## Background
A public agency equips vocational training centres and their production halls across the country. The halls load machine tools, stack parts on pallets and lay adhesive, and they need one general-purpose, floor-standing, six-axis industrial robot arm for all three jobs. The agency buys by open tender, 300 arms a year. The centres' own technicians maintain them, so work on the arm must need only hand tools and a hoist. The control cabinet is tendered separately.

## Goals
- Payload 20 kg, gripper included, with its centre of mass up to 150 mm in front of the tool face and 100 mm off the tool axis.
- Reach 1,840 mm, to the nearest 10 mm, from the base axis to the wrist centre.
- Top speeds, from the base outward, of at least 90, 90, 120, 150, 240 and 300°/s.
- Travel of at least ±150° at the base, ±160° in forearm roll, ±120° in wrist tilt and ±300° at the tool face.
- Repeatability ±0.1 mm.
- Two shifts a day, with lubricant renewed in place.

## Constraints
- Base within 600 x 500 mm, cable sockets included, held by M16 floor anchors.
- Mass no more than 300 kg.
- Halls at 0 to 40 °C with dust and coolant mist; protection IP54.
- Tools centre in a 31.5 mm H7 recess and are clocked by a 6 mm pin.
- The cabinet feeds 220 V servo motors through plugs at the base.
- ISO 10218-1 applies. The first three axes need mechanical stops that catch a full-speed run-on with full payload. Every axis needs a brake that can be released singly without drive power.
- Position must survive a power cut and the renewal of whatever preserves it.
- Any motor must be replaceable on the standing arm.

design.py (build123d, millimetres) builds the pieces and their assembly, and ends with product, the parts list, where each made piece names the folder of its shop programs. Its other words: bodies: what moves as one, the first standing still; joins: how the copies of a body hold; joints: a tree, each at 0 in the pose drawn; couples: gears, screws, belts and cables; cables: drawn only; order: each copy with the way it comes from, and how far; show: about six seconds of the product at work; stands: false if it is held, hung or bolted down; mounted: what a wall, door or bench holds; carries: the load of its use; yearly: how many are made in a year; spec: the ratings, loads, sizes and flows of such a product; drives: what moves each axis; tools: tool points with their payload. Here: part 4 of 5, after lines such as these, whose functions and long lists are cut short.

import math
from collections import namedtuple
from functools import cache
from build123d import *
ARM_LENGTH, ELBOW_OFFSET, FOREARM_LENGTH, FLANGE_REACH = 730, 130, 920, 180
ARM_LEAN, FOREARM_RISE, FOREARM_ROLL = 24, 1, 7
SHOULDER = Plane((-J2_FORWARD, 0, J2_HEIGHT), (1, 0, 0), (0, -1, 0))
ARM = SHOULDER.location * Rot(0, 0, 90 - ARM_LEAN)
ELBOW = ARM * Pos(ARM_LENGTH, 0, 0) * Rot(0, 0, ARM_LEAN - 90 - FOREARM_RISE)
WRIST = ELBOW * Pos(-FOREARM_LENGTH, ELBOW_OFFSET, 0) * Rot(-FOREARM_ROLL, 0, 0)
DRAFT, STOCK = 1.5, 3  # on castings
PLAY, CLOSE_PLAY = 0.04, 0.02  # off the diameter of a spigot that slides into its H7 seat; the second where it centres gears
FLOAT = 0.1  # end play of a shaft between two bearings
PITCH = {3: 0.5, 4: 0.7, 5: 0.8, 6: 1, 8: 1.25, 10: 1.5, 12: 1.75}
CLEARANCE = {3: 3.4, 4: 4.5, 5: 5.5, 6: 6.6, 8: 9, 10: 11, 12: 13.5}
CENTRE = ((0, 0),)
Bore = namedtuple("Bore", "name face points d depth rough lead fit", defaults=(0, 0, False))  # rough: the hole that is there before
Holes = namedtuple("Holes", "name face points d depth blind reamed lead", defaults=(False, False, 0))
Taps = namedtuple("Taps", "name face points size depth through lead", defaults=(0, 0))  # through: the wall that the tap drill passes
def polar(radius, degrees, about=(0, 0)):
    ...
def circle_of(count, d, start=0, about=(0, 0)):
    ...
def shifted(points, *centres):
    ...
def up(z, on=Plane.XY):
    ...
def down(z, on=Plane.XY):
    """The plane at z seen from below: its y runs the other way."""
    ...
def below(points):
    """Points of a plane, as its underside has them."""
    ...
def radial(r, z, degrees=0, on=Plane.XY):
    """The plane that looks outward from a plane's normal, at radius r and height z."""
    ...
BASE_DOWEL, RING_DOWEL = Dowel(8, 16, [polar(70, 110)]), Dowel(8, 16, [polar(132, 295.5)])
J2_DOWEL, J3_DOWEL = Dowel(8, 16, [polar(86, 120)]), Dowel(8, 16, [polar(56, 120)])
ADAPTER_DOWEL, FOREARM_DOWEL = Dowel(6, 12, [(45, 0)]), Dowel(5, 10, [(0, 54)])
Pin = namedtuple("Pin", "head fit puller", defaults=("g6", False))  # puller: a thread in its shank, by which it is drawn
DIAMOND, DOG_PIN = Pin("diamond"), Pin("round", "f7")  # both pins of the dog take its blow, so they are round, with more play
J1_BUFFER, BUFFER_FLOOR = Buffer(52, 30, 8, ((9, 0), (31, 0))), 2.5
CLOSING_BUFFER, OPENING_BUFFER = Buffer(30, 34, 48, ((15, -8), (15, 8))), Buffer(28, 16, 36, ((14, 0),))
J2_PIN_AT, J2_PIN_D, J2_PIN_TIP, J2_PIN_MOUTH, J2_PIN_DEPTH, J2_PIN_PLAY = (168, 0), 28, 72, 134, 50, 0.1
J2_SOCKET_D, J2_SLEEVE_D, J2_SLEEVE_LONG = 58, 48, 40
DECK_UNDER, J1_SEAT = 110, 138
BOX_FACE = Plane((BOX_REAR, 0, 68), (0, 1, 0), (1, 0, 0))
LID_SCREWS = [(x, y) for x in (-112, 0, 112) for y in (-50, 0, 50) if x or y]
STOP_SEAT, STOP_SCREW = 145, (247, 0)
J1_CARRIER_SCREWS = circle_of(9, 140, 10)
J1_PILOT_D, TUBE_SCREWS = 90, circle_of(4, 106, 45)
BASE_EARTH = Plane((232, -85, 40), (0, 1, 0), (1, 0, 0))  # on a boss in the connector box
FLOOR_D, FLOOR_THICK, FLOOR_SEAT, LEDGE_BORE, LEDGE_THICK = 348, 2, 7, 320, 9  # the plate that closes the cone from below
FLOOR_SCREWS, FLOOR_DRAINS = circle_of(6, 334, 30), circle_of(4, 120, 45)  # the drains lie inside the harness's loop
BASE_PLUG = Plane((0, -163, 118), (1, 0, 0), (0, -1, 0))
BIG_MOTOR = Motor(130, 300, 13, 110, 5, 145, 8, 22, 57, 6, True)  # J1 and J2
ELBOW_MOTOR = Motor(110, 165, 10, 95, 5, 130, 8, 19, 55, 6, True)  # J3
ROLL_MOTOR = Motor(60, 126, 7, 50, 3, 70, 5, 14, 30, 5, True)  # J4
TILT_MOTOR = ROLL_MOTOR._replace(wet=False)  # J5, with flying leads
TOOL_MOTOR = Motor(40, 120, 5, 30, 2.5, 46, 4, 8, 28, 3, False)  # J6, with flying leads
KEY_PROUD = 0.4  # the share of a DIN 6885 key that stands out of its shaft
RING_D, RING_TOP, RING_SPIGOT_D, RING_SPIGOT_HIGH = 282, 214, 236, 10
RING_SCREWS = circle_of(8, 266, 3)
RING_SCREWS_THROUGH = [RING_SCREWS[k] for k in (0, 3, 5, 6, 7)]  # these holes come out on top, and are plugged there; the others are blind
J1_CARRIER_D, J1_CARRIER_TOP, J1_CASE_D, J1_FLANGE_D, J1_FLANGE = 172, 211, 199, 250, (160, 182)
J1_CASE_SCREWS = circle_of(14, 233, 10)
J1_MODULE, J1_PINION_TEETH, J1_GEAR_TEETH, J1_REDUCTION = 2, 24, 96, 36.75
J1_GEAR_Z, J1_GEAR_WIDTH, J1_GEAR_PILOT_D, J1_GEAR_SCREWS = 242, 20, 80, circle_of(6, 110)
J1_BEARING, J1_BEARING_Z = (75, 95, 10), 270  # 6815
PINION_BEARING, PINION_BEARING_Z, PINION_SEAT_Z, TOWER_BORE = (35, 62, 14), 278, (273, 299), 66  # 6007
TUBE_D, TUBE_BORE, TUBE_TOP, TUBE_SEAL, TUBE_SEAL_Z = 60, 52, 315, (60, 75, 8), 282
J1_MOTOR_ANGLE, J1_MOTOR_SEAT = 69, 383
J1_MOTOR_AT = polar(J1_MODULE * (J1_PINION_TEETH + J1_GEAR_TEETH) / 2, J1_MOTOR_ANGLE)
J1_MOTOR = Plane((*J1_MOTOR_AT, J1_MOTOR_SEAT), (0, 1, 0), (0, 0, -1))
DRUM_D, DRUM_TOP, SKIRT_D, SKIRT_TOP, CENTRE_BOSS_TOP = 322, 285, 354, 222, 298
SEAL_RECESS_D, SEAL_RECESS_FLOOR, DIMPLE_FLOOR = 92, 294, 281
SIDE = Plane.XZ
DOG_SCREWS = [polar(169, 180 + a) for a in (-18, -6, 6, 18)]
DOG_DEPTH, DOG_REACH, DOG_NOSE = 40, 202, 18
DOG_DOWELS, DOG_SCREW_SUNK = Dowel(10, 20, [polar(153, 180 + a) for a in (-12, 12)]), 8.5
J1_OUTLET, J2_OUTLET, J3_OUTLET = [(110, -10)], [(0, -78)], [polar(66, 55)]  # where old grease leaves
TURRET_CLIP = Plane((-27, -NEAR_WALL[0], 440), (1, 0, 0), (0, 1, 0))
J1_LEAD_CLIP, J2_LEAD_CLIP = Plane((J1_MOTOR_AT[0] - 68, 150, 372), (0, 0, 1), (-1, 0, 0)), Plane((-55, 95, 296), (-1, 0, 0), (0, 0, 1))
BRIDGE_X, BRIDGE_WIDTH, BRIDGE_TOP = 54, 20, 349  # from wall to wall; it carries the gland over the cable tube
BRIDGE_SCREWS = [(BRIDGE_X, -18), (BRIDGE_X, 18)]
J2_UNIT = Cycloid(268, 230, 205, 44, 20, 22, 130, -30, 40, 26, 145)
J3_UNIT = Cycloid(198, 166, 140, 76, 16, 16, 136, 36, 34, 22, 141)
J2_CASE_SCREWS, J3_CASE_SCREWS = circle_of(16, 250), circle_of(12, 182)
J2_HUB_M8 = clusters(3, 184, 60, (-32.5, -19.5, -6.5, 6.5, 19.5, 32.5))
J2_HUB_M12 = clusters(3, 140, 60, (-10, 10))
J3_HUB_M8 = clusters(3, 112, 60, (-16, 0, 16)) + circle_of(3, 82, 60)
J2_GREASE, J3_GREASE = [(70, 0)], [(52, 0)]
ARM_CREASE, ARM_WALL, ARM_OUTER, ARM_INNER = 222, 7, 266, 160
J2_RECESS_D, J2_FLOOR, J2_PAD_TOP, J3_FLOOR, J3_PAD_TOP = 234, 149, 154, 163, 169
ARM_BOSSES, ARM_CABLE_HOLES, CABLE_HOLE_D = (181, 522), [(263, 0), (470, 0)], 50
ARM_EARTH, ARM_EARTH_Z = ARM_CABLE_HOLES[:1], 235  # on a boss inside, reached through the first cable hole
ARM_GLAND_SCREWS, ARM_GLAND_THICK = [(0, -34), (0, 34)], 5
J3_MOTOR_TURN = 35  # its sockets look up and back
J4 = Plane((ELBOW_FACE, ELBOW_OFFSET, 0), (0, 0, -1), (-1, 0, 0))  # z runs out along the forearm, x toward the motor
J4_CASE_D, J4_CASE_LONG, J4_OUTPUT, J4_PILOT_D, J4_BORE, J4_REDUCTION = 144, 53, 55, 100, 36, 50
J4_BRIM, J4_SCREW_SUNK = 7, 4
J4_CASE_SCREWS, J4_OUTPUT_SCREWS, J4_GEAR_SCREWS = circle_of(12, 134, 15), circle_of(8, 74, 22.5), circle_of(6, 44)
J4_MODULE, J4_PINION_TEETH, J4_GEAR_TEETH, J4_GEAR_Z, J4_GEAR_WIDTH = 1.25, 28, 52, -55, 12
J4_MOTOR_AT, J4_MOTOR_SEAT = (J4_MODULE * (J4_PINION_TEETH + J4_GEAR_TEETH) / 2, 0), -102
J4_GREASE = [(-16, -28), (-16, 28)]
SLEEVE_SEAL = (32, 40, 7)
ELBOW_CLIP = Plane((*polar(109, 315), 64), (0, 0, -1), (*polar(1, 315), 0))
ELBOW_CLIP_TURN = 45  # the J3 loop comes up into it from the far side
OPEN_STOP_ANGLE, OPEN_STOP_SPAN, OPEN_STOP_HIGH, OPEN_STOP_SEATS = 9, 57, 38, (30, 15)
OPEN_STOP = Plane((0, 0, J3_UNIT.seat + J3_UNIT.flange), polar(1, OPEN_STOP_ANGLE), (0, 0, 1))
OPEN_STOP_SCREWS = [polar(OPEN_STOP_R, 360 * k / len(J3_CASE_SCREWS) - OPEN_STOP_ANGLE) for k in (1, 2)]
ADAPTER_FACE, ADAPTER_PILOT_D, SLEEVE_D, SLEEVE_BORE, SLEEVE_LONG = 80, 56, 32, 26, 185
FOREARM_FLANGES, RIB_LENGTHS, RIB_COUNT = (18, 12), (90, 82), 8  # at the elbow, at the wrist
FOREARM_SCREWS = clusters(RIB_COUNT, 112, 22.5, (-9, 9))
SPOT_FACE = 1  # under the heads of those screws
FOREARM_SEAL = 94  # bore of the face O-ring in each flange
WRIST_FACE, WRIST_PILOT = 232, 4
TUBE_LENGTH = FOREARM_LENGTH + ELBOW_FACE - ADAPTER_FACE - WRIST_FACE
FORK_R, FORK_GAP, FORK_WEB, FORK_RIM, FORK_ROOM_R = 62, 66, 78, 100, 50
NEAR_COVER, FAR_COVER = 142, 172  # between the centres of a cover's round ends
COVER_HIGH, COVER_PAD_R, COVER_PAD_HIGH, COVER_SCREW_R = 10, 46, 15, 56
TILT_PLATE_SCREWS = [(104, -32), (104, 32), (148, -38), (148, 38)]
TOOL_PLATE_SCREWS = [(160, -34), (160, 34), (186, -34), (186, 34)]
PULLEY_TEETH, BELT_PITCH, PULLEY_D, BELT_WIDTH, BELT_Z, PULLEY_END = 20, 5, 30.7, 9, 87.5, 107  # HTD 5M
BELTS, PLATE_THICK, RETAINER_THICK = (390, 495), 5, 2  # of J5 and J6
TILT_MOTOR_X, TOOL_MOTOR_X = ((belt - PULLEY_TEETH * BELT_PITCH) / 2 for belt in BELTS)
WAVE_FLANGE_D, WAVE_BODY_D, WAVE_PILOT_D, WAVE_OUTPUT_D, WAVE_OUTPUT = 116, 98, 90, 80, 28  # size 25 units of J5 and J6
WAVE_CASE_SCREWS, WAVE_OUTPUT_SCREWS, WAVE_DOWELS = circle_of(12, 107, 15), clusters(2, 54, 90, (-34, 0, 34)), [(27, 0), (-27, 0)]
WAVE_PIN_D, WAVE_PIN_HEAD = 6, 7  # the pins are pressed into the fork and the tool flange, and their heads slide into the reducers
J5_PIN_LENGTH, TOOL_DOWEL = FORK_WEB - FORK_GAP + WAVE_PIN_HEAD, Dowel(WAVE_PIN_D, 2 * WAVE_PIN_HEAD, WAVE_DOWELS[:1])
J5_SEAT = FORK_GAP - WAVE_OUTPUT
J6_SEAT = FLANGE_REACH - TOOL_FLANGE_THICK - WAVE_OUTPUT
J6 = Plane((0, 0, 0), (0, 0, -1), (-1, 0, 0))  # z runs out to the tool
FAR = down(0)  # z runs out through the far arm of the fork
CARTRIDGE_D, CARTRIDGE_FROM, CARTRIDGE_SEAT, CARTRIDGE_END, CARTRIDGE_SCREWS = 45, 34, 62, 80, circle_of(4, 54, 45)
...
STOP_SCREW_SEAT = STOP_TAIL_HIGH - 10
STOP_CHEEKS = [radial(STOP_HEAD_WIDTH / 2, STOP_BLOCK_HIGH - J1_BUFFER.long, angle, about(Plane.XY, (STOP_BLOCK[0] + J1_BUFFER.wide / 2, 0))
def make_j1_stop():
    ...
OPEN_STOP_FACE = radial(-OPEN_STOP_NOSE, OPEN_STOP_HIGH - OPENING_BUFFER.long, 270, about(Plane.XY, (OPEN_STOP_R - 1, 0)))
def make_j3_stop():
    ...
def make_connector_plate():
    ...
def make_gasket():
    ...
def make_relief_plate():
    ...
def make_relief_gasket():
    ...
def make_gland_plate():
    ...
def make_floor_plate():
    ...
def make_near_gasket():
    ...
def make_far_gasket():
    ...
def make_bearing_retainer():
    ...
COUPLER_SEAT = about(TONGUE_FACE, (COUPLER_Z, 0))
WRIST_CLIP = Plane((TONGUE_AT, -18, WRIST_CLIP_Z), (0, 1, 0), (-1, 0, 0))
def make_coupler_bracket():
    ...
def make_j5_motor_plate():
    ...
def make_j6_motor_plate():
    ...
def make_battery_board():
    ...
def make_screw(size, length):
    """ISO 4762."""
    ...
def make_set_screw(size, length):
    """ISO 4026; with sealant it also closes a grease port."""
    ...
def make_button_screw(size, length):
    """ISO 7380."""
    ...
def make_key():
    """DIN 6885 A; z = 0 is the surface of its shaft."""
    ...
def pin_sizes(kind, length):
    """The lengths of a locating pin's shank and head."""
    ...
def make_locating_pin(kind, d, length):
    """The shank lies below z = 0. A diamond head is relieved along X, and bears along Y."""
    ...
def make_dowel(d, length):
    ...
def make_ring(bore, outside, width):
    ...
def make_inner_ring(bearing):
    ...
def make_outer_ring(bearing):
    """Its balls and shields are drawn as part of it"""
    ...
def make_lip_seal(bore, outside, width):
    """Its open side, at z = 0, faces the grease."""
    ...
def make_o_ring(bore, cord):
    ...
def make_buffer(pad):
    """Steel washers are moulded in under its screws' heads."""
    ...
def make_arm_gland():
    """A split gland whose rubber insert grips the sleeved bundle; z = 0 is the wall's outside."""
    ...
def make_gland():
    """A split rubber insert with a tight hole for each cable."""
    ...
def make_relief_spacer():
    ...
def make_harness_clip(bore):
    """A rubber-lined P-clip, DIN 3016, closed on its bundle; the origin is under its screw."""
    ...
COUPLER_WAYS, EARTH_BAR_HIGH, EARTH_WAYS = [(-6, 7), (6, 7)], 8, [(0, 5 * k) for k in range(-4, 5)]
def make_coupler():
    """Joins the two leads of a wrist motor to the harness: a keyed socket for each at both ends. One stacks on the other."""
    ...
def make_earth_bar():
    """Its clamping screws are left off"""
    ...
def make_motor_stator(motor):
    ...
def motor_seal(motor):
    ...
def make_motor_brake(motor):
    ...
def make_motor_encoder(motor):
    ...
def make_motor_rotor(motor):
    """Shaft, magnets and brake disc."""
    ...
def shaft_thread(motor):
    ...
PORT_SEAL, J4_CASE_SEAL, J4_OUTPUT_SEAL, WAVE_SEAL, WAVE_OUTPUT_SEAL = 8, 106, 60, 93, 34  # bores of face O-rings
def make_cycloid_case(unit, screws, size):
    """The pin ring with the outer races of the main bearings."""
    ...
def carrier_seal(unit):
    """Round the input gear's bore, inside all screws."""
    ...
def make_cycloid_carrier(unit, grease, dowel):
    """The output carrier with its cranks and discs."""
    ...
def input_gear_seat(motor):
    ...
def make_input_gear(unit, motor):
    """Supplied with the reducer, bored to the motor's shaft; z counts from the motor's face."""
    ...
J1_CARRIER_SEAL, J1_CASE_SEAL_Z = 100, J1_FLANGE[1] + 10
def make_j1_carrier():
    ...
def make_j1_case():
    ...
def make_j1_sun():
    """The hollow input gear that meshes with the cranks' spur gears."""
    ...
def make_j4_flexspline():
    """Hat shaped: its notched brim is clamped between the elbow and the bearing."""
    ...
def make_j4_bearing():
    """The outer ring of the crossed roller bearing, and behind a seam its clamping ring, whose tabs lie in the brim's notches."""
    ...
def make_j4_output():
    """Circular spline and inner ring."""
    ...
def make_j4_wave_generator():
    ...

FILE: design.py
WAVE_THREADS, WAVE_SEAL_SEAT = [Taps("output", up(WAVE_OUTPUT), WAVE_OUTPUT_SCREWS, 6, 13)], WAVE_OUTPUT - SHAFT_BEARING[2] - FLOAT


@cache
def make_wave_case():
    """Circular spline and outer ring of the crossed roller bearing; z = 0 is its seat."""
    bore = WAVE_OUTPUT_D + 0.1
    return lathe_piece([(66.2, -8), *chamfered(WAVE_PILOT_D - CLOSE_PLAY, -8, -1, 1), (WAVE_PILOT_D - CLOSE_PLAY, 0), (WAVE_FLANGE_D, 0), *chamfered(WAVE_FLANGE_D, 8, -1, -1)[::-1], (WAVE_BODY_D, 8),
                        *chamfered(WAVE_BODY_D, WAVE_OUTPUT - 2, -1, -1)[::-1], (bore, WAVE_OUTPUT - 2), (bore, 21), (bore + 8, 17), (bore, 13), (bore, 8), (66.2, 8)],
                       Bore("screw heads", up(8), WAVE_CASE_SCREWS, 7.5, 3), Holes("screws", up(5), WAVE_CASE_SCREWS, CLEARANCE[4], 5),
                       Holes("jacking holes", up(8), circle_of(2, 2 * math.hypot(*WAVE_CASE_SCREWS[0])), 4, 8), groove=(WAVE_SEAL, 0, 1))


@cache
def make_wave_output():
    """Flexspline and inner ring."""
    d, seat, shoulder = WAVE_OUTPUT_D, WAVE_SEAL_SEAT, CAM_BEARING_Z - FLOAT
    return lathe_piece([(63, -WAVE_HALF), (66, -WAVE_HALF), (66, 9), (d, 9), (d, 13.05), (d + 7.9, 17), (d, 20.95), (d, WAVE_OUTPUT), *chamfered(SHAFT_BEARING[1], WAVE_OUTPUT, 1, -1), (SHAFT_BEARING[1], seat),
                        *chamfered(CAM_BEARING[1], seat, 1, -1, 0.3), (CAM_BEARING[1], shoulder), (21, shoulder), (21, 9), (63, 9)],
                       *WAVE_THREADS, Holes("dowels", up(WAVE_OUTPUT), WAVE_DOWELS, WAVE_PIN_D, WAVE_PIN_HEAD + 1), groove=(WAVE_OUTPUT_SEAL, WAVE_OUTPUT, -1))


@cache
def make_wave_generator():
    with BuildPart() as cam:
        turned([(62.9, -WAVE_HALF), (62.9, WAVE_HALF), *chamfered(END_D, WAVE_HALF, 1, -1, 0.3), *chamfered(END_D, -WAVE_HALF, 1, 1, 0.3)[::-1]])
        flat = END_D / 2 - FLAT_DEPTH + CLOSE_PLAY
        slab(outline((flat, 2.5 - WAVE_HALF), (flat + 1.5, 1 - WAVE_HALF), (flat + 1.5, WAVE_HALF - 1), (flat, WAVE_HALF - 2.5)), -5, 5, SIDE)
    return cam.part


@cache
def make_mitre_gear():
    """Straight teeth that run to the apex at the origin; its hub ends at the mounting distance."""
    pitch, lean = MITRE_MODULE * MITRE_TEETH / 2, math.sqrt(0.5)
    cone = pitch / lean
    flank = [(cone + h * MITRE_MODULE, tooth_half_angle(cone + h * MITRE_MODULE, cone, MITRE_MODULE) / lean - 0.12) for h in (-1.25, -0.5, 0.25, 1)]
    rays = [polar(r * lean / (2 * pitch - r * lean), 360 * k / MITRE_TEETH + side * a) for k in range(MITRE_TEETH) for side in (-1, 1) for r, a in flank[::-side]]
    heel = [(2 * (pitch + h), pitch - h) for h in (1.3, -2.4)]
    toe = [(d * MITRE_FROM / heel[1][1], z * MITRE_FROM / heel[1][1]) for d, z in heel]
    with BuildPart() as gear:
        add(Solid.make_loft([Wire.make_polygon([(x * z, y * z, z) for x, y in rays]) for z in (10, 22)], ruled=True))
        turned([(0, toe[1][1]), toe[1], toe[0], *heel, (0, heel[1][1])], mode=Mode.INTERSECT)
        turned([(0, 20), (26, 20), (26, CARTRIDGE_FROM - 2), (16, CARTRIDGE_FROM - 2), (16, CARTRIDGE_FROM), (0, CARTRIDGE_FROM)])
        slab(disc(END_D), 0, CARTRIDGE_FROM, mode=Mode.SUBTRACT)
        keyway(END_D, END_KEY[0], 0, CARTRIDGE_FROM)
    return gear.part


def make_belt(centres):
    """The teeth, which lie in the pulleys' grooves, are left off"""
    with BuildPart() as belt:
        with BuildSketch():
            add(stadium(centres, PULLEY_D / 2 + 1.7))
            add(stadium(centres, PULLEY_D / 2 + 0.02), mode=Mode.SUBTRACT)
        extrude(amount=BELT_WIDTH)
    return belt.part


@cache
def make_socket():
    """A bulkhead housing of size 10B with its insert and locking pegs."""
    with BuildPart() as housing:
        slab(block(-21.5, -46.5, 21.5, 46.5, 4), 0, 4)
        slab(block(-21.5, -36.5, 21.5, 36.5, 5), 4, 24)
        slab(block(-17.5, -32.5, 17.5, 32.5, 3), 17, 24, mode=Mode.SUBTRACT)
        slab(block(-17, -28, 17, 28, 3), -14, 0)
        slab(block(12, -32.5, 17.5, -27), 17, 24)  # key
        slab(disc(6, (-22, 14), (22, 14)), -26, 26, Plane.YZ)
        slab(disc(CLEARANCE[4], *SOCKET_SCREWS), 0, 4, mode=Mode.SUBTRACT)
    return housing.part


def make_battery():
    """Two AA lithium cells in a clip holder."""
    with BuildPart() as holder:
        slab(block(-16, -37, 16, 37, 3), 0, 2)
        slab(block(-16, -28, 16, 28, 1), 2, 10)
        slab(disc(14.5, (-7.6, 9.5), (7.6, 9.5)), -25, 25, SIDE)
        slab(disc(CLEARANCE[3], *BATTERY_SCREWS), 0, 2, mode=Mode.SUBTRACT)
    return holder.part


# ================================================================ where the units sit
GROUND = Location()
J2_AT, J4_AT = SHOULDER.location, ELBOW * J4.location
ROLLED = J4_AT * Rot(0, 0, FOREARM_ROLL)
J5_AT, J6_AT, FAR_AT = WRIST * Pos(0, 0, J5_SEAT), WRIST * J6.location, WRIST * FAR.location
TOOL_AT = J6_AT * Pos(0, 0, J6_SEAT + WAVE_OUTPUT)
LID_AT = BOX_FACE.location * Pos(0, 0, GASKET_FITTED)
BOARD_PLACE = LID_AT * Pos(*BOARD_AT, LID_THICK - STANDOFF_LONG) * Rot(180, 0, 0)
BATTERY_PLACE = LID_AT * Pos(*BATTERY_AT) * Rot(180, 0, 0)
RELIEF_AT = LID_AT * Pos(0, 0, -RELIEF_DEPTH) * Rot(0, 180, 0)
CLIPS_AT = [TURRET_CLIP.location, ELBOW * ELBOW_CLIP.location * Rot(0, 0, ELBOW_CLIP_TURN)]
END_WALL_AT = WRIST * WRIST_END.location
LEAD_CLIPS_AT = [J1_LEAD_CLIP.location, J2_LEAD_CLIP.location, END_WALL_AT * WRIST_CLIP.location]
GLANDS_AT = [LID_AT * Pos(0, 0, -RELIEF_DEPTH - RELIEF_THICK), Plane((0, 0, BRIDGE_TOP + RELIEF_THICK), (0, 1, 0), (0, 0, -1)).location]
BUSHES_AT = [down(TUBE_FLANGE_Z).location, up(TUBE_TOP).location]
COUPLER_AT, EARTH_BAR_PLACE = END_WALL_AT * COUPLER_SEAT.location, RELIEF_AT * about(down(0), EARTH_BAR_AT).location
COUPLERS_AT = {"J5": COUPLER_AT * Pos(0, 0, COUPLER_HIGH), "J6": COUPLER_AT}
ARM_GLANDS_AT = [ARM * about(down(ARM_INNER), hole).location for hole in ARM_CABLE_HOLES]
J1_BUFFERS_AT, ARM_BUFFER_AT = [Pos(0, 0, STOP_SEAT) * cheek.location for cheek in STOP_CHEEKS], ARM * CLOSING_SEAT.location
J2_STOP_AT, NOSE_BEARING_AT = ARM * Pos(*J2_PIN_AT), J6_AT * Pos(0, 0, J6_SEAT + NOSE_BEARING_Z)
OPEN_STOP_AT = ELBOW * OPEN_STOP.location
OPEN_BUFFER_AT = OPEN_STOP_AT * OPEN_STOP_FACE.location
PINION_BEARING_AT = Pos(*J1_MOTOR_AT, PINION_BEARING_Z)
# The sockets of the J1 motor look to the far side, away from the loop of the J2 harness.
MOTOR_AT = {"J1": J1_MOTOR.location, "J2": J2_AT * Pos(0, 0, J2_UNIT.motor_seat), "J3": ELBOW * Pos(0, 0, J3_UNIT.motor_seat) * Rot(0, 0, J3_MOTOR_TURN),
            "J4": J4_AT * Pos(*J4_MOTOR_AT, J4_MOTOR_SEAT) * Rot(0, 0, -90), "J5": WRIST * Pos(TILT_MOTOR_X, 0, FORK_WEB) * Rot(0, 0, 90), "J6": FAR_AT * Pos(TOOL_MOTOR_X, 0, FORK_WEB)}
MOTORS = {"J1": BIG_MOTOR, "J2": BIG_MOTOR, "J3": ELBOW_MOTOR, "J4": ROLL_MOTOR, "J5": TILT_MOTOR, "J6": TOOL_MOTOR}
# Gears are turned so that a tooth of one stands in a gap of the other.
SUN_AT = Rot(0, 0, J1_MOTOR_ANGLE)
ROTOR_AT = {**MOTOR_AT, "J1": J1_MOTOR.location * Rot(0, 0, 90 - J1_MOTOR_ANGLE + 180 / J1_PINION_TEETH), "J4": MOTOR_AT["J4"] * Rot(0, 0, 180 / J4_PINION_TEETH)}
CROSS_AT = FAR_AT * Rot(0, 0, 180 / MITRE_TEETH)
PULLEY_AT = {axis: ROTOR_AT[axis] * Pos(0, 0, -FORK_WEB) for axis in ("J5", "J6")}
# The ends of the wrist's three shafts, inner then outer: J5, cross and J6; and the keys of the pulleys and mitre gears on them.
END_WASHERS_AT = [J5_AT * down(-WAVE_HALF).location, WRIST * Pos(0, 0, BELT_LANE[1]), CROSS_AT * down(MITRE_FROM).location, CROSS_AT * Pos(0, 0, BELT_LANE[1]),
                  J6_AT * down(MITRE_FROM).location, J6_AT * Pos(0, 0, NOSE_END)]

KEYS_AT = [frame * key_seat(z).face.location for frame, z in ((WRIST, PULLEY_KEY_Z), (CROSS_AT, PULLEY_KEY_Z), (CROSS_AT, MITRE_KEY_Z), (J6_AT, MITRE_KEY_Z))]


def spots(frame, face, points=CENTRE):
    return [frame * face.location * Pos(x, y) for x, y in points]


def motor_screws(axis, length):
    motor = MOTORS[axis]
    return Fastener(motor.screw, length, spots(MOTOR_AT[axis], down(-motor.flange), motor_holes(motor)))


def set_screws(axis):
    """One on the key and one on the shaft of a motor."""
    r, key = MOTORS[axis].shaft / 2, MOTORS[axis].key
    return Fastener(4, 6, [PULLEY_AT[axis] * radial(tip + 6, PULLEY_SCREW_Z, angle).location for tip, angle in ((r + KEY_PROUD * key, 0), (r, 90))], "ISO4026")


def dowels(dowel, *joints):
    """Each stands half in both faces of a joint: a frame, and the z of the faces in it."""
    return Fastener(dowel.d, dowel.length, [place for frame, z in joints for place in spots(frame, up(z - dowel.length / 2), dowel.points)], "ISO2338")


def pins(kind, dowel, frame, z, head_way):
    """Each stands in the joint at z with its head up (1) or down (-1); a diamond's relief looks toward the frame's axis."""
    face = (up if head_way > 0 else down)(z)
    return Fastener(dowel.d, dowel.length, [frame * Pos(x, y) * Rot(0, 0, math.degrees(math.atan2(y, x))) * face.location for x, y in dowel.points], kind)


def on_each(frames, z, points=CENTRE):
    return [place for frame in frames for place in spots(frame, up(z), points)]


# Structural screws are of class 12.9. Those on turning shafts, and all set screws, go in with medium thread lock;
# plugs with thread sealant, and so do the J1 stop's screw and the tube's front screws, whose holes open into a dry room.
# In cast aluminium they engage two diameters or nearly so; in it or on it they are tightened as class 8.8: M4 to 3 N m, M5 to 6, M8 to 24.
Fastener = namedtuple("Fastener", "size length places kind", defaults=("ISO4762",))
FASTENERS = {
    "J1 carrier screw": Fastener(12, 45, spots(GROUND, down(DECK_UNDER), below(J1_CARRIER_SCREWS))),
    "Cable tube screw": Fastener(5, 16, spots(GROUND, down(TUBE_FLANGE_Z), TUBE_SCREWS)),
    "Earth screw": Fastener(6, 10, spots(GROUND, up(1, BASE_EARTH))),
    "Floor plate screw": Fastener(5, 10, spots(GROUND, down(FLOOR_SEAT - FLOOR_THICK), FLOOR_SCREWS), "ISO7380"),
    "Base grease plug": Fastener(10, 10, spots(GROUND, BASE_PLUG), "ISO4026"),
    "Stop screw": Fastener(12, 45, spots(GROUND, up(STOP_SEAT + STOP_SCREW_SEAT), [STOP_SCREW])),
    "J1 buffer screw": Fastener(4, 10, on_each(J1_BUFFERS_AT, BUFFER_FLOOR, J1_BUFFER.screws), "ISO7380"),
    "Arm buffer screw": Fastener(4, 10, spots(ARM_BUFFER_AT, up(BUFFER_FLOOR), CLOSING_BUFFER.screws), "ISO7380"),
    "J2 stop screw": Fastener(8, 16, spots(ARM, up((J2_PIN_D - J2_PIN_PLAY - J2_SOCKET_D) / 2 + 15, J2_PIN_SCREW)), "ISO4026"),
    "Base dowel": pins(DIAMOND, BASE_DOWEL, GROUND, J1_SEAT, 1),
    "Ring dowel": pins(DIAMOND, RING_DOWEL, GROUND, RING_TOP, 1),
    "Dog dowel": pins(DOG_PIN, DOG_DOWELS, GROUND, RING_TOP, 1),
    "J2 hub dowel": pins(DIAMOND, J2_DOWEL, ARM, J2_UNIT.output, 1),
    "J3 hub dowel": pins(DIAMOND, J3_DOWEL, ARM * Pos(ARM_LENGTH, 0, 0), J3_UNIT.output, 1),
    "Adapter dowel": pins(DIAMOND, ADAPTER_DOWEL, ROLLED, J4_OUTPUT, -1),
    "Forearm dowel": dowels(FOREARM_DOWEL, (ROLLED, ADAPTER_FACE), (ROLLED, ADAPTER_FACE + TUBE_LENGTH)),
    "Earth bar screw": Fastener(4, 12, spots(EARTH_BAR_PLACE, up(EARTH_BAR_HIGH), EARTH_BAR_SCREWS)),
    "Lid screw": Fastener(5, 12, spots(LID_AT, up(LID_THICK), LID_SCREWS)),
    "Socket screw": Fastener(4, 8, spots(LID_AT, up(LID_THICK + 4), shifted(SOCKET_SCREWS, *SOCKETS))),
    "Relief spacer screw": Fastener(4, 12, spots(LID_AT, up(LID_THICK), RELIEF_SCREWS)),
    "Relief plate screw": Fastener(4, 10, spots(RELIEF_AT, up(RELIEF_THICK), RELIEF_SCREWS)),
    "Board screw": Fastener(3, 6, spots(BOARD_PLACE, up(BOARD_THICK), BOARD_HOLES)),
    "Battery screw": Fastener(3, 6, spots(BATTERY_PLACE, up(2), BATTERY_SCREWS)),
    "J1 case screw": Fastener(10, 40, spots(GROUND, down(J1_FLANGE[0]), below(J1_CASE_SCREWS))),
    "Ring screw": Fastener(8, 90, spots(GROUND, down(J1_SEAT), below(RING_SCREWS))),
    "Ring hole plug": Fastener(8, 8, spots(GROUND, up(DIMPLE_FLOOR), RING_SCREWS_THROUGH), "ISO4026"),
    "Gland plate screw": Fastener(5, 12, spots(GROUND, up(BRIDGE_TOP + RELIEF_THICK), BRIDGE_SCREWS)),
    "Dog screw": Fastener(8, 40, spots(GROUND, down(RING_TOP - DOG_DEPTH + DOG_SCREW_SUNK), DOG_SCREWS)),
    "Centre gear screw": Fastener(6, 30, spots(SUN_AT, up(J1_GEAR_TOP), J1_GEAR_SCREWS)),
    "J1 pinion screw": Fastener(6, 50, spots(ROTOR_AT["J1"], up(J1_PINION.screw_seat))),
    "J1 motor screw": motor_screws("J1", 30),
    "J1 outlet plug": Fastener(8, 10, spots(GROUND, up(DRUM_TOP + 1), J1_OUTLET), "ISO4026"),
    "J2 outlet plug": Fastener(6, 8, spots(J2_AT, down(J2_UNIT.motor_seat), J2_OUTLET), "ISO4026"),
    "J3 outlet plug": Fastener(6, 8, spots(ELBOW, down(J3_UNIT.motor_seat), J3_OUTLET), "ISO4026"),
    "Harness clip screw": Fastener(CLIP_SCREW[TRUNK_D], 12, on_each(CLIPS_AT, CLIP_THICK)),
    "Lead clip screw": Fastener(CLIP_SCREW[BRANCH_D], 10, on_each(LEAD_CLIPS_AT, CLIP_THICK)),
    "Arm gland screw": Fastener(5, 12, on_each(ARM_GLANDS_AT, ARM_GLAND_THICK, ARM_GLAND_SCREWS)),
    "Coupler bracket screw": Fastener(4, 12, spots(END_WALL_AT, up(WRIST_PILOT + TONGUE_THICK), EAR_SCREWS)),
    "Coupler screw": Fastener(3, 35, spots(COUPLERS_AT["J5"], up(COUPLER_HIGH), COUPLER_SCREWS)),
    "Arm earth screw": Fastener(6, 10, spots(ARM, down(ARM_EARTH_Z - 1), ARM_EARTH)),
    "J2 case screw": Fastener(10, 40, spots(J2_AT, up(J2_UNIT.seat + J2_UNIT.flange), J2_CASE_SCREWS)),
    "J2 gear screw": Fastener(6, 40, spots(ROTOR_AT["J2"], up(input_gear_seat(BIG_MOTOR)))),
    "J2 motor screw": motor_screws("J2", 25),
    "J2 hub screw M8": Fastener(8, 40, spots(ARM, up(J2_PAD_TOP), J2_HUB_M8)),
    "J2 hub screw M12": Fastener(12, 45, spots(ARM, up(J2_PAD_TOP), J2_HUB_M12)),
    "J3 hub screw": Fastener(8, 50, spots(ARM, up(J3_PAD_TOP), at_elbow(J3_HUB_M8))),
    "Arm grease plug": Fastener(8, 10, spots(ARM, up(J2_PAD_TOP), J2_GREASE) + spots(ARM, up(J3_PAD_TOP), at_elbow(J3_GREASE)), "ISO4026"),
    "J3 case screw": Fastener(8, 35, spots(ELBOW, up(J3_UNIT.seat + J3_UNIT.flange), J3_CASE_SCREWS[3:] + J3_CASE_SCREWS[:1])),
    **{name: Fastener(8, 35 + z, spots(OPEN_STOP_AT, up(z), [at])) for name, at, z in zip(("J3 stop screw", "J3 stop tail screw"), OPEN_STOP_SCREWS, OPEN_STOP_SEATS)},
    "J3 buffer screw": Fastener(4, 8, spots(OPEN_BUFFER_AT, up(BUFFER_FLOOR), OPENING_BUFFER.screws), "ISO7380"),
    "J3 gear screw": Fastener(6, 40, spots(ROTOR_AT["J3"], up(input_gear_seat(ELBOW_MOTOR)))),
    "J3 motor screw": motor_screws("J3", 25),
    "J4 case screw": Fastener(5, 60, spots(J4_AT, up(J4_CASE_LONG - J4_SCREW_SUNK), J4_CASE_SCREWS)),
    "J4 gear screw": Fastener(3, 16, spots(J4_AT, down(J4_GEAR_Z), J4_GEAR_SCREWS)),
    "J4 pinion screw": Fastener(5, 30, spots(ROTOR_AT["J4"], up(J4_PINION.screw_seat))),
    "J4 motor screw": motor_screws("J4", 16),
    "J4 grease plug": Fastener(6, 8, spots(J4_AT, down(J4_MOTOR_SEAT - STOCK), J4_GREASE), "ISO4026"),
    "Adapter screw": Fastener(6, 30, spots(ROLLED, up(ADAPTER_SCREW_SEAT), J4_OUTPUT_SCREWS)),
    "Adapter grease plug": Fastener(6, 8, spots(ROLLED, ADAPTER_PLUG), "ISO4026"),
    "Tube rear screw": Fastener(5, 30, spots(ROLLED, up(ADAPTER_FACE + FOREARM_FLANGES[0] - SPOT_FACE), FOREARM_SCREWS)),
    "Tube front screw": Fastener(5, 22, spots(WRIST, up(FOREARM_FLANGES[1] - SPOT_FACE, WRIST_END), FOREARM_SCREWS)),
    "J5 output screw": Fastener(6, 25, spots(WRIST, up(FORK_WEB + RETAINER_THICK), WAVE_OUTPUT_SCREWS)),
    "J5 dowel": Fastener(WAVE_PIN_D, J5_PIN_LENGTH, spots(WRIST, down(FORK_GAP), WAVE_DOWELS[:1]), Pin("round", puller=True)),
    "J5 diamond dowel": Fastener(WAVE_PIN_D, J5_PIN_LENGTH, spots(WRIST, down(FORK_GAP), WAVE_DOWELS[1:]), Pin("diamond", puller=True)),
    "J5 motor screw": motor_screws("J5", 12),
    "J6 motor screw": motor_screws("J6", 10),
    "J5 plate screw": Fastener(4, 12, spots(WRIST, up(FORK_WEB + PLATE_THICK), TILT_PLATE_SCREWS)),
    "J6 plate screw": Fastener(4, 12, spots(FAR_AT, up(FORK_WEB + PLATE_THICK), TOOL_PLATE_SCREWS)),
    "Near cover screw": Fastener(4, 14, spots(WRIST, up(FORK_RIM + COVER_HIGH - 4.5), cover_screws(NEAR_COVER))),
    "Far cover screw": Fastener(4, 14, spots(FAR_AT, up(FORK_RIM + COVER_HIGH - 4.5), cover_screws(FAR_COVER))),
    "J5 case screw": Fastener(4, 16, spots(J5_AT, up(5), WAVE_CASE_SCREWS)),
    "J6 case screw": Fastener(4, 16, spots(J6_AT, up(J6_SEAT + 5), WAVE_CASE_SCREWS)),
    "J6 cartridge screw": Fastener(4, 20, spots(J6_AT, up(CARTRIDGE_SCREW_SEAT), CARTRIDGE_SCREWS)),
    "Cross cartridge screw": Fastener(4, 20, spots(FAR_AT, up(CARTRIDGE_SCREW_SEAT), CARTRIDGE_SCREWS)),
    "Shaft screw": Fastener(4, 10, on_each(END_WASHERS_AT, END_WASHER[2])),
    "Wrist grease plug": Fastener(6, 8, [WRIST * up(-0.5, face).location for face in TILT_PLUGS], "ISO4026"),
    "Tool flange screw": Fastener(6, 20, spots(TOOL_AT, up(TOOL_SCREW_SEAT), WAVE_OUTPUT_SCREWS)),
    "Tool flange dowel": pins(DIAMOND, TOOL_DOWEL, TOOL_AT, 0, -1),
    "J5 motor set screw": set_screws("J5"),
    "J6 motor set screw": set_screws("J6"),
}
# Bore, cord and place of each O-ring
O_RINGS = {
    "J1 carrier O-ring": (J1_CARRIER_SEAL, 2.5, Pos(0, 0, J1_SEAT + 1)),
    "Cable tube O-ring": (J1_PILOT_D, 2.5, Pos(0, 0, DECK_UNDER + 1)),
    "J1 case O-ring": (J1_CASE_D - 5, 3, Pos(0, 0, J1_CASE_SEAL_Z)),
    "J1 ring O-ring": (RING_SPIGOT_D - 5, 3, Pos(0, 0, RING_TOP + 5)),
    "J2 case O-ring": (J2_UNIT.body_d - 5, 3, J2_AT * Pos(0, 0, J2_UNIT.seat - 8)),
    "J3 case O-ring": (J3_UNIT.body_d - 5, 3, ELBOW * Pos(0, 0, J3_UNIT.seat - 8)),
    "J2 carrier O-ring": (carrier_seal(J2_UNIT), 2.5, ARM * Pos(0, 0, J2_UNIT.output - 1)),
    "J3 carrier O-ring": (carrier_seal(J3_UNIT), 2.5, ELBOW * Pos(0, 0, J3_UNIT.output - 1)),
    **{f"{axis} motor O-ring": (motor_seal(MOTORS[axis]), 2.5, MOTOR_AT[axis] * Pos(0, 0, -1)) for axis in ("J1", "J2", "J3", "J4")},
    "J2 port O-ring": (PORT_SEAL, 2.5, ARM * Pos(*J2_GREASE[0], J2_UNIT.output - 1)),
    "J3 port O-ring": (PORT_SEAL, 2.5, ARM * Pos(*at_elbow(J3_GREASE)[0], J3_UNIT.output - 1)),
    "J4 case O-ring": (J4_CASE_SEAL, 2.5, J4_AT * Pos(0, 0, 1)),
    "J4 output O-ring": (J4_OUTPUT_SEAL, 2.5, J4_AT * Pos(0, 0, J4_OUTPUT - 1)),
    "Tube rear O-ring": (FOREARM_SEAL, 2.5, ROLLED * Pos(0, 0, ADAPTER_FACE + 1)),
    "Tube front O-ring": (FOREARM_SEAL, 2.5, END_WALL_AT * Pos(0, 0, 1)),
    "J5 case O-ring": (WAVE_SEAL, 2.5, J5_AT * Pos(0, 0, 1)),
    "J6 case O-ring": (WAVE_SEAL, 2.5, J6_AT * Pos(0, 0, J6_SEAT + 1)),
    "J5 output O-ring": (WAVE_OUTPUT_SEAL, 2.5, J5_AT * Pos(0, 0, WAVE_OUTPUT - 1)),
    "J6 output O-ring": (WAVE_OUTPUT_SEAL, 2.5, TOOL_AT * Pos(0, 0, -1)),
    "Cross cartridge O-ring": (CARTRIDGE_D - 3.5, 2, FAR_AT * Pos(0, 0, CARTRIDGE_SEAL_Z)),
    "J6 cartridge O-ring": (CARTRIDGE_D - 3.5, 2, J6_AT * Pos(0, 0, CARTRIDGE_SEAL_Z)),
}
# The five 6001 bearings: one on the J5 shaft, two on the cross shaft, two on the J6 shaft.
SHAFT_BEARINGS = [frame * Pos(0, 0, z - SHAFT_BEARING[2]) for frame, ends in ((WRIST, (FORK_WEB,)), (FAR_AT, (CARTRIDGE_FROM + SHAFT_BEARING[2], CARTRIDGE_END)),
                                                                            (J6_AT, (CARTRIDGE_FROM + SHAFT_BEARING[2], CARTRIDGE_END))) for z in ends]


def fitted(name):
    f = FASTENERS[name]
    standard = {"ISO4762": make_screw, "ISO7380": make_button_screw, "ISO4026": make_set_screw, "ISO2338": make_dowel}
    shape = standard[f.kind](f.size, f.length) if f.kind in standard else make_locating_pin(f.kind, f.size, f.length)
    return [place * shape for place in f.places]


def o_ring(name):
    bore, cord, place = O_RINGS[name]
    return place * make_o_ring(bore, cord)


if __name__ == "__main__":
    assembly = Compound(children=[
        GROUND * make_base(),  # Base-1
        Pos(0, 0, STOP_SEAT) * make_j1_stop(),  # J1 stop-1
        *[place * make_buffer(J1_BUFFER) for place in J1_BUFFERS_AT],  # J1 buffer
        ARM_BUFFER_AT * make_buffer(CLOSING_BUFFER),  # Arm buffer-1
        J2_STOP_AT * make_j2_stop(),  # J2 stop-1
        J2_STOP_AT * Pos(0, 0, J2_PIN_TIP) * make_ring(J2_PIN_D - 1, J2_SLEEVE_D, J2_SLEEVE_LONG),  # J2 buffer-1
        GROUND * make_cable_tube(),  # Cable tube-1
        *[place * make_tube_bush() for place in BUSHES_AT],  # Tube bush
        Pos(0, 0, FLOOR_SEAT - FLOOR_THICK) * make_floor_plate(),  # Floor plate-1
        BASE_EARTH.location * make_ring(6.4, 12, 1),  # Earth lug-1
        ARM * Pos(*ARM_EARTH[0], ARM_EARTH_Z - 1) * make_ring(6.4, 12, 1),  # Earth lug-2
        BOX_FACE.location * make_gasket(),  # Lid gasket-1
        LID_AT * make_connector_plate(),  # Connector plate-1
        LID_AT * Pos(*SOCKETS[1], LID_THICK) * make_socket(),  # Power socket-1
        LID_AT * Pos(*SOCKETS[0], LID_THICK) * make_socket(),  # Signal socket-1
        *[place * make_ring(3, 4.2, STANDOFF_LONG) for place in spots(LID_AT, down(LID_THICK), shifted(BOARD_HOLES, BOARD_AT))],  # Standoff
        BOARD_PLACE * make_battery_board(),  # Battery board-1
        BATTERY_PLACE * make_battery(),  # Battery pack-1
        *[place * make_relief_spacer() for place in spots(LID_AT, up(-RELIEF_DEPTH), RELIEF_SCREWS)],  # Relief spacer
        RELIEF_AT * make_relief_plate(),  # Relief plate-1
        GLANDS_AT[0] * Pos(0, 0, -RELIEF_GASKET_THICK) * make_relief_gasket(),  # Relief gasket-1
        GLANDS_AT[1] * make_gland_plate(),  # Gland plate-1
        *[place * make_gland() for place in GLANDS_AT],  # Harness gland
        EARTH_BAR_PLACE * make_earth_bar(),  # Earth bar-1
        *[place * make_harness_clip(TRUNK_D) for place in CLIPS_AT],  # Harness clip
        *[place * make_harness_clip(BRANCH_D) for place in LEAD_CLIPS_AT],  # Lead clip
        GROUND * make_j1_carrier(),  # J1 reducer carrier-1
        GROUND * make_j1_case(),  # J1 reducer case-1
        SUN_AT * make_j1_sun(),  # J1 reducer sun-1
        GROUND * make_j1_ring(),  # J1 ring-1
        SUN_AT * make_centre_gear(),  # Centre gear-1
        Pos(0, 0, J1_BEARING_Z) * make_inner_ring(J1_BEARING),  # Centre bearing inner ring-1
        Pos(0, 0, J1_BEARING_Z) * make_outer_ring(J1_BEARING),  # Centre bearing outer ring-1
        Pos(0, 0, TUBE_SEAL_Z) * make_lip_seal(*TUBE_SEAL),  # Tube seal-1
        GROUND * make_turret(),  # Turret-1
        Pos(0, 0, RING_TOP) * make_j1_dog(),  # J1 dog-1
        MOTOR_AT["J1"] * make_motor_stator(MOTORS["J1"]),  # J1 motor stator-1
        MOTOR_AT["J1"] * make_motor_brake(MOTORS["J1"]),  # J1 motor brake-1
        MOTOR_AT["J1"] * make_motor_encoder(MOTORS["J1"]),  # J1 motor encoder-1
        ROTOR_AT["J1"] * make_motor_rotor(MOTORS["J1"]),  # J1 motor rotor-1
        ROTOR_AT["J1"] * make_j1_pinion(),  # J1 pinion-1
        PINION_BEARING_AT * make_inner_ring(PINION_BEARING),  # Pinion bearing inner ring-1
        PINION_BEARING_AT * make_outer_ring(PINION_BEARING),  # Pinion bearing outer ring-1
        MOTOR_AT["J2"] * make_motor_stator(MOTORS["J2"]),  # J2 motor stator-1
        MOTOR_AT["J2"] * make_motor_brake(MOTORS["J2"]),  # J2 motor brake-1
        MOTOR_AT["J2"] * make_motor_encoder(MOTORS["J2"]),  # J2 motor encoder-1
        ROTOR_AT["J2"] * make_motor_rotor(MOTORS["J2"]),  # J2 motor rotor-1
        ROTOR_AT["J2"] * make_input_gear(J2_UNIT, BIG_MOTOR),  # J2 reducer input gear-1
        J2_AT * make_cycloid_case(J2_UNIT, J2_CASE_SCREWS, 10),  # J2 reducer case-1
        ARM * make_cycloid_carrier(J2_UNIT, J2_GREASE, J2_DOWEL),  # J2 reducer carrier-1
        ARM * make_upper_arm(),  # Upper arm-1
        *[place * make_arm_gland() for place in ARM_GLANDS_AT],  # Arm gland
        ARM * Pos(ARM_LENGTH, 0, 0) * make_cycloid_carrier(J3_UNIT, J3_GREASE, J3_DOWEL),  # J3 reducer carrier-1
        ELBOW * make_cycloid_case(J3_UNIT, J3_CASE_SCREWS, 8),  # J3 reducer case-1
        MOTOR_AT["J3"] * make_motor_stator(MOTORS["J3"]),  # J3 motor stator-1
        MOTOR_AT["J3"] * make_motor_brake(MOTORS["J3"]),  # J3 motor brake-1
        MOTOR_AT["J3"] * make_motor_encoder(MOTORS["J3"]),  # J3 motor encoder-1
        ROTOR_AT["J3"] * make_motor_rotor(MOTORS["J3"]),  # J3 motor rotor-1
        ROTOR_AT["J3"] * make_input_gear(J3_UNIT, ELBOW_MOTOR),  # J3 reducer input gear-1
        ELBOW * make_elbow(),  # Elbow housing-1
        OPEN_STOP_AT * make_j3_stop(),  # J3 stop-1
        OPEN_BUFFER_AT * make_buffer(OPENING_BUFFER),  # J3 buffer-1
        MOTOR_AT["J4"] * make_motor_stator(MOTORS["J4"]),  # J4 motor stator-1
        MOTOR_AT["J4"] * make_motor_brake(MOTORS["J4"]),  # J4 motor brake-1
        MOTOR_AT["J4"] * make_motor_encoder(MOTORS["J4"]),  # J4 motor encoder-1
        ROTOR_AT["J4"] * make_motor_rotor(MOTORS["J4"]),  # J4 motor rotor-1
        ROTOR_AT["J4"] * make_j4_pinion(),  # J4 pinion-1
        J4_AT * make_j4_gear(),  # J4 gear-1
        J4_AT * make_j4_wave_generator(),  # J4 wave generator-1
        J4_AT * make_j4_flexspline(),  # J4 flexspline-1

        J4_AT * make_j4_bearing(),  # J4 crossed roller ring-1
        ROLLED * make_j4_output(),  # J4 circular spline-1
        ROLLED * make_j4_adapter(),  # J4 adapter-1
        ROLLED * Pos(0, 0, SLEEVE_END - SLEEVE_LONG) * make_cable_sleeve(),  # Cable sleeve-1
        J4_AT * down(J4_MOTOR_SEAT + SLEEVE_SEAL[2]).location * make_lip_seal(*SLEEVE_SEAL),  # Sleeve seal-1
        ROLLED * Pos(0, 0, ADAPTER_FACE) * make_forearm_tube(),  # Forearm tube-1
        WRIST * make_wrist_housing(),  # Wrist housing-1
        WRIST * Pos(0, 0, FORK_WEB) * make_bearing_retainer(),  # Bearing retainer-1
        END_WALL_AT * make_coupler_bracket(),  # Coupler bracket-1
        COUPLERS_AT["J5"] * make_coupler(),  # J5 coupler-1
        COUPLERS_AT["J6"] * make_coupler(),  # J6 coupler-1
        WRIST * Pos(0, 0, FORK_RIM) * make_near_gasket(),  # Near gasket-1
        FAR_AT * Pos(0, 0, FORK_RIM) * make_far_gasket(),  # Far gasket-1
        WRIST * Pos(0, 0, FORK_RIM) * make_near_cover(),  # Near cover-1
        FAR_AT * Pos(0, 0, FORK_RIM) * make_far_cover(),  # Far cover-1
        MOTOR_AT["J5"] * make_motor_stator(MOTORS["J5"]),  # J5 motor stator-1
        MOTOR_AT["J5"] * make_motor_brake(MOTORS["J5"]),  # J5 motor brake-1
        MOTOR_AT["J5"] * make_motor_encoder(MOTORS["J5"]),  # J5 motor encoder-1
        ROTOR_AT["J5"] * make_motor_rotor(MOTORS["J5"]),  # J5 motor rotor-1
        WRIST * Pos(0, 0, FORK_WEB) * make_j5_motor_plate(),  # J5 motor plate-1
        PULLEY_AT["J5"] * make_j5_motor_pulley(),  # J5 motor pulley-1
        WRIST * Pos(0, 0, BELT_Z) * make_belt(TILT_MOTOR_X),  # J5 belt-1
        MOTOR_AT["J6"] * make_motor_stator(MOTORS["J6"]),  # J6 motor stator-1
        MOTOR_AT["J6"] * make_motor_brake(MOTORS["J6"]),  # J6 motor brake-1
        MOTOR_AT["J6"] * make_motor_encoder(MOTORS["J6"]),  # J6 motor encoder-1
        ROTOR_AT["J6"] * make_motor_rotor(MOTORS["J6"]),  # J6 motor rotor-1
        FAR_AT * Pos(0, 0, FORK_WEB) * make_j6_motor_plate(),  # J6 motor plate-1
        PULLEY_AT["J6"] * make_j6_motor_pulley(),  # J6 motor pulley-1
        FAR_AT * Pos(0, 0, BELT_Z) * make_belt(TOOL_MOTOR_X),  # J6 belt-1
        *[place * make_driven_pulley() for place in (WRIST, CROSS_AT)],  # Driven pulley
        WRIST * make_j5_shaft(),  # J5 shaft-1
        J5_AT * make_wave_generator(),  # J5 wave generator-1
        J5_AT * Pos(0, 0, WAVE_SEAL_SEAT) * make_lip_seal(*J5_SHAFT_SEAL),  # J5 shaft seal-1
        J5_AT * Pos(0, 0, WAVE_HALF) * make_ring(*CAM_SPACER),  # J5 spacer-1
        J5_AT * Pos(0, 0, CAM_BEARING_Z) * make_inner_ring(CAM_BEARING),  # J5 bearing inner ring-1
        J5_AT * Pos(0, 0, CAM_BEARING_Z) * make_outer_ring(CAM_BEARING),  # J5 bearing outer ring-1
        FAR_AT * Pos(0, 0, CARTRIDGE_SHOULDERS[0] + 2) * make_lip_seal(*CROSS_SHAFT_SEAL),  # Cross shaft seal-1
        J6_AT * Pos(0, 0, CARTRIDGE_END) * make_ring(*WAVE_SPACER),  # J6 spacer-1
        J6_AT * Pos(0, 0, J6_SEAT + WAVE_HALF) * make_ring(*NOSE_SPACER),  # Nose spacer-1
        NOSE_BEARING_AT * make_inner_ring(NOSE_BEARING),  # Nose bearing inner ring-1
        NOSE_BEARING_AT * make_outer_ring(NOSE_BEARING),  # Nose bearing outer ring-1
        *[place * make_key() for place in KEYS_AT],  # Shaft key
        *[place * make_ring(*END_WASHER) for place in END_WASHERS_AT],  # End washer
        J5_AT * make_wave_output(),  # J5 flexspline-1
        J5_AT * make_wave_case(),  # J5 circular spline-1
        WRIST * make_tilt_body(),  # Tilt body-1
        FAR_AT * Pos(0, 0, FORK_WEB - FORK_BEARING[2]) * make_inner_ring(FORK_BEARING),  # Fork bearing inner ring-1
        FAR_AT * Pos(0, 0, FORK_WEB - FORK_BEARING[2]) * make_outer_ring(FORK_BEARING),  # Fork bearing outer ring-1
        *[place * make_cartridge() for place in (FAR_AT, J6_AT)],  # Cartridge
        *[place * make_inner_ring(SHAFT_BEARING) for place in SHAFT_BEARINGS],  # Shaft bearing inner ring
        *[place * make_outer_ring(SHAFT_BEARING) for place in SHAFT_BEARINGS],  # Shaft bearing outer ring
        CROSS_AT * make_cross_shaft(),  # Cross shaft-1
        *[place * make_mitre_gear() for place in (CROSS_AT, J6_AT)],  # Mitre gear
        J6_AT * make_j6_shaft(),  # J6 shaft-1
        J6_AT * Pos(0, 0, J6_SEAT) * make_wave_generator(),  # J6 wave generator-1
        J6_AT * Pos(0, 0, J6_SEAT) * make_wave_case(),  # J6 circular spline-1
        J6_AT * Pos(0, 0, J6_SEAT) * make_wave_output(),  # J6 flexspline-1
        TOOL_AT * make_tool_flange(),  # Tool flange-1
        o_ring("J1 carrier O-ring"),  # J1 carrier O-ring-1
        o_ring("J1 case O-ring"),  # J1 case O-ring-1
        o_ring("J1 ring O-ring"),  # J1 ring O-ring-1
        o_ring("J2 case O-ring"),  # J2 case O-ring-1
        o_ring("J3 case O-ring"),  # J3 case O-ring-1
        o_ring("J2 carrier O-ring"),  # J2 carrier O-ring-1
        o_ring("J3 carrier O-ring"),  # J3 carrier O-ring-1
        o_ring("J1 motor O-ring"),  # J1 motor O-ring-1
        o_ring("J2 motor O-ring"),  # J2 motor O-ring-1
        o_ring("J3 motor O-ring"),  # J3 motor O-ring-1
        o_ring("Cable tube O-ring"),  # Cable tube O-ring-1
        o_ring("J4 motor O-ring"),  # J4 motor O-ring-1
        o_ring("J2 port O-ring"),  # J2 port O-ring-1
        o_ring("J3 port O-ring"),  # J3 port O-ring-1
        o_ring("J4 case O-ring"),  # J4 case O-ring-1
        o_ring("J4 output O-ring"),  # J4 output O-ring-1
        o_ring("Tube rear O-ring"),  # Tube rear O-ring-1
        o_ring("Tube front O-ring"),  # Tube front O-ring-1
        o_ring("J5 case O-ring"),  # J5 case O-ring-1
        o_ring("J6 case O-ring"),  # J6 case O-ring-1
        o_ring("J5 output O-ring"),  # J5 output O-ring-1
        o_ring("J6 output O-ring"),  # J6 output O-ring-1
        o_ring("Cross cartridge O-ring"),  # Cross cartridge O-ring-1
        o_ring("J6 cartridge O-ring"),  # J6 cartridge O-ring-1
        *fitted("J1 carrier screw"),  # J1 carrier screw
        *fitted("Cable tube screw"),  # Cable tube screw
        *fitted("Earth screw"),  # Earth screw
        *fitted("Relief spacer screw"),  # Relief spacer screw
        *fitted("Relief plate screw"),  # Relief plate screw
        *fitted("J1 outlet plug"),  # J1 outlet plug
        *fitted("J2 outlet plug"),  # J2 outlet plug
        *fitted("J3 outlet plug"),  # J3 outlet plug
        *fitted("Arm earth screw"),  # Arm earth screw
        *fitted("Base grease plug"),  # Base grease plug
        *fitted("Stop screw"),  # Stop screw
        *fitted("Lid screw"),  # Lid screw
        *fitted("Socket screw"),  # Socket screw
        *fitted("Board screw"),  # Board screw
        *fitted("Battery screw"),  # Battery screw
        *fitted("J1 case screw"),  # J1 case screw
        *fitted("Ring screw"),  # Ring screw
        *fitted("Dog screw"),  # Dog screw
        *fitted("Centre gear screw"),  # Centre gear screw
        *fitted("J1 pinion screw"),  # J1 pinion screw
        *fitted("J1 motor screw"),  # J1 motor screw
        *fitted("J2 case screw"),  # J2 case screw
        *fitted("J2 gear screw"),  # J2 gear screw
        *fitted("J2 motor screw"),  # J2 motor screw
        *fitted("J2 hub screw M8"),  # J2 hub screw M8
        *fitted("J2 hub screw M12"),  # J2 hub screw M12
        *fitted("J3 hub screw"),  # J3 hub screw
        *fitted("Arm grease plug"),  # Arm grease plug
        *fitted("J3 case screw"),  # J3 case screw
        *fitted("J3 gear screw"),  # J3 gear screw
        *fitted("J3 motor screw"),  # J3 motor screw
        *fitted("J4 case screw"),  # J4 case screw
        *fitted("J4 gear screw"),  # J4 gear screw
        *fitted("J4 pinion screw"),  # J4 pinion screw
        *fitted("J4 motor screw"),  # J4 motor screw
        *fitted("J4 grease plug"),  # J4 grease plug
        *fitted("Adapter screw"),  # Adapter screw
        *fitted("Adapter grease plug"),  # Adapter grease plug
        *fitted("Tube rear screw"),  # Tube rear screw
        *fitted("Tube front screw"),  # Tube front screw
        *fitted("J5 output screw"),  # J5 output screw
        *fitted("J5 dowel"),  # J5 dowel
        *fitted("J5 diamond dowel"),  # J5 diamond dowel
        *fitted("J5 motor screw"),  # J5 motor screw
        *fitted("J6 motor screw"),  # J6 motor screw
        *fitted("J5 plate screw"),  # J5 plate screw
        *fitted("J6 plate screw"),  # J6 plate screw
        *fitted("Near cover screw"),  # Near cover screw
        *fitted("Far cover screw"),  # Far cover screw
        *fitted("J5 case screw"),  # J5 case screw
        *fitted("J6 case screw"),  # J6 case screw
        *fitted("J6 cartridge screw"),  # J6 cartridge screw
        *fitted("Cross cartridge screw"),  # Cross cartridge screw
        *fitted("Tool flange screw"),  # Tool flange screw
        *fitted("Tool flange dowel"),  # Tool flange dowel
        *fitted("J5 motor set screw"),  # J5 motor set screw
        *fitted("J6 motor set screw"),  # J6 motor set screw
        *fitted("Shaft screw"),  # Shaft screw
        *fitted("Wrist grease plug"),  # Wrist grease plug
        *fitted("J1 buffer screw"),  # J1 buffer screw
        *fitted("Arm buffer screw"),  # Arm buffer screw
        *fitted("J3 buffer screw"),  # J3 buffer screw
        *fitted("J3 stop screw"),  # J3 stop screw
        *fitted("J3 stop tail screw"),  # J3 stop tail screw
        *fitted("J2 stop screw"),  # J2 stop screw
        *fitted("Floor plate screw"),  # Floor plate screw
        *fitted("Ring hole plug"),  # Ring hole plug
        *fitted("Gland plate screw"),  # Gland plate screw
        *fitted("Base dowel"),  # Base dowel
        *fitted("Ring dowel"),  # Ring dowel
        *fitted("Dog dowel"),  # Dog dowel
        *fitted("J2 hub dowel"),  # J2 hub dowel
        *fitted("J3 hub dowel"),  # J3 hub dowel
        *fitted("Adapter dowel"),  # Adapter dowel
        *fitted("Forearm dowel"),  # Forearm dowel
        *fitted("Earth bar screw"),  # Earth bar screw
        *fitted("Harness clip screw"),  # Harness clip screw
        *fitted("Lead clip screw"),  # Lead clip screw
        *fitted("Arm gland screw"),  # Arm gland screw
        *fitted("Coupler bracket screw"),  # Coupler bracket screw
        *fitted("Coupler screw"),  # Coupler screw
    ])


# ================================================================ product
GREEN, BUFFER_GREEN, BLACK, STEEL = "#46c80f paint", "#46c80f plastic", "black paint", "steel"
# The elbow housing and the forearm tube are A356-T6, 75 HB or more: before they are machined, the foundry holds them 8 h at 540 C, quenches them in hot water
# and ages them 4 h at 155 C. They are listed under the plain grade
IRON, CAST_ALUMINIUM, C45, GEAR_STEEL = "ductile iron", "aluminium A356", "steel C45", "alloy steel 42CrMo4"
FOAM = "foam"  # closed-cell NBR


def made(name, material, finish):
    return {name: {"folder": name.lower().replace(" ", "_"), "material": material, "finish": finish}}


def threads(features):
    return [{"male": False, "d": f.size, "pitch": PITCH[f.size], "from": tuple(f.face.from_local_coords((x, y, 0))), "to": tuple(f.face.from_local_coords((x, y, -f.depth)))} for f in features for x, y in f.points]


def bought(name, unit, grams, finish=STEEL, material="steel", tapped=()):
    return {name: {"bought": unit, "material": material, "finish": finish, "grams": grams, **({"threads": threads(tapped)} if tapped else {})}}


def servo(axis, rating, rpm, grams):
    motor = MOTORS[axis]
    unit = f"AC servo motor {rating}, top speed at least {rpm} rpm, frame {motor.frame}, keyed shaft and {'oil seal, IP65 with its plugs on' if motor.wet else 'flying leads out of its back'}, with 24 V holding brake and absolute encoder"
    return {**bought(f"{axis} motor stator", unit, round(0.56 * grams), BLACK), **bought(f"{axis} motor brake", unit, round(0.16 * grams), BLACK),
            **bought(f"{axis} motor encoder", unit, round(0.06 * grams), BLACK), **bought(f"{axis} motor rotor", unit, round(0.22 * grams), tapped=[shaft_thread(motor)] * motor.wet)}


def buffer_pad(name, pad, hardness, grams):
    return bought(name, f"polyurethane buffer pad {pad.long} x {pad.wide} x {pad.thick}, {hardness}", grams, BUFFER_GREEN, "TPU")


def bought_pin(name, grams):
    f = FASTENERS[name]
    shank, head = pin_sizes(f.kind, f.length)
    return bought(name, f"hardened locating pin, {f.kind.head} head {f.size} {f.kind.fit} x {head:g}, shank {f.size} p6 x {shank:g}" + " with puller thread" * f.kind.puller, grams)


def wave_unit(axis, ratio):
    unit = f"strain wave reducer size 25, ratio {ratio}, with crossed roller bearing"
    return {**bought(f"{axis} circular spline", unit, 780, GREEN), **bought(f"{axis} flexspline", unit, 540, tapped=WAVE_THREADS), **bought(f"{axis} wave generator", unit, 180)}


J1_REDUCER = f"hollow cycloidal reducer size 100C, ratio {J1_REDUCTION}, with main bearings and seal"
J2_REDUCER = f"cycloidal reducer size 160, ratio {J2_UNIT.ratio}, with main bearings and seal"
J3_REDUCER = f"cycloidal reducer size 60, ratio {J3_UNIT.ratio}, with main bearings and seal"
J4_REDUCER = f"hollow strain wave reducer size 32, ratio {J4_REDUCTION}, with crossed roller bearing and blind output threads"
COUPLER = "keyed stacking cable coupler, 6 x 5 A 250 V and 9 signal contacts"
PIECES = {
    **made("Base", IRON, GREEN), **made("Turret", IRON, GREEN), **made("Upper arm", IRON, GREEN),
    **made("Elbow housing", CAST_ALUMINIUM, GREEN), **made("Forearm tube", CAST_ALUMINIUM, GREEN), **made("Wrist housing", CAST_ALUMINIUM, GREEN),
    **made("Tilt body", CAST_ALUMINIUM, GREEN), **made("Near cover", CAST_ALUMINIUM, GREEN), **made("Far cover", CAST_ALUMINIUM, GREEN),
    **made("J1 ring", IRON, GREEN), **made("J1 stop", C45, GREEN), **made("J3 stop", C45, GREEN), **made("J1 dog", C45, GREEN), **made("Cable tube", IRON, GREEN), **made("J4 adapter", C45, GREEN),
    **made("Centre gear", GEAR_STEEL, STEEL), **made("J1 pinion", GEAR_STEEL, STEEL), **made("J4 gear", GEAR_STEEL, STEEL), **made("J4 pinion", GEAR_STEEL, STEEL),
    **made("Cartridge", C45, "blackened steel"), **made("Cross shaft", GEAR_STEEL, STEEL), **made("J5 shaft", GEAR_STEEL, STEEL), **made("J6 shaft", GEAR_STEEL, STEEL),
    **made("Tool flange", C45, "blackened steel"), **made("J5 motor plate", "mild steel S235", "zinc steel"), **made("J6 motor plate", "mild steel S235", "zinc steel"),
    **made("Driven pulley", "aluminium 6061-T6", "aluminium"), **made("J5 motor pulley", "aluminium 6061-T6", "aluminium"), **made("J6 motor pulley", "aluminium 6061-T6", "aluminium"),
    **made("Cable sleeve", C45, "blackened steel"), **made("Connector plate", "aluminium 5052-H32", GREEN), **made("Lid gasket", "rubber NBR", "black rubber"),
    **made("Relief plate", "mild steel S235", "zinc steel"), **made("Bearing retainer", "mild steel S235", "zinc steel"), **made("Coupler bracket", "mild steel S235", "zinc steel"), **made("Battery board", "FR4", "green plastic"),
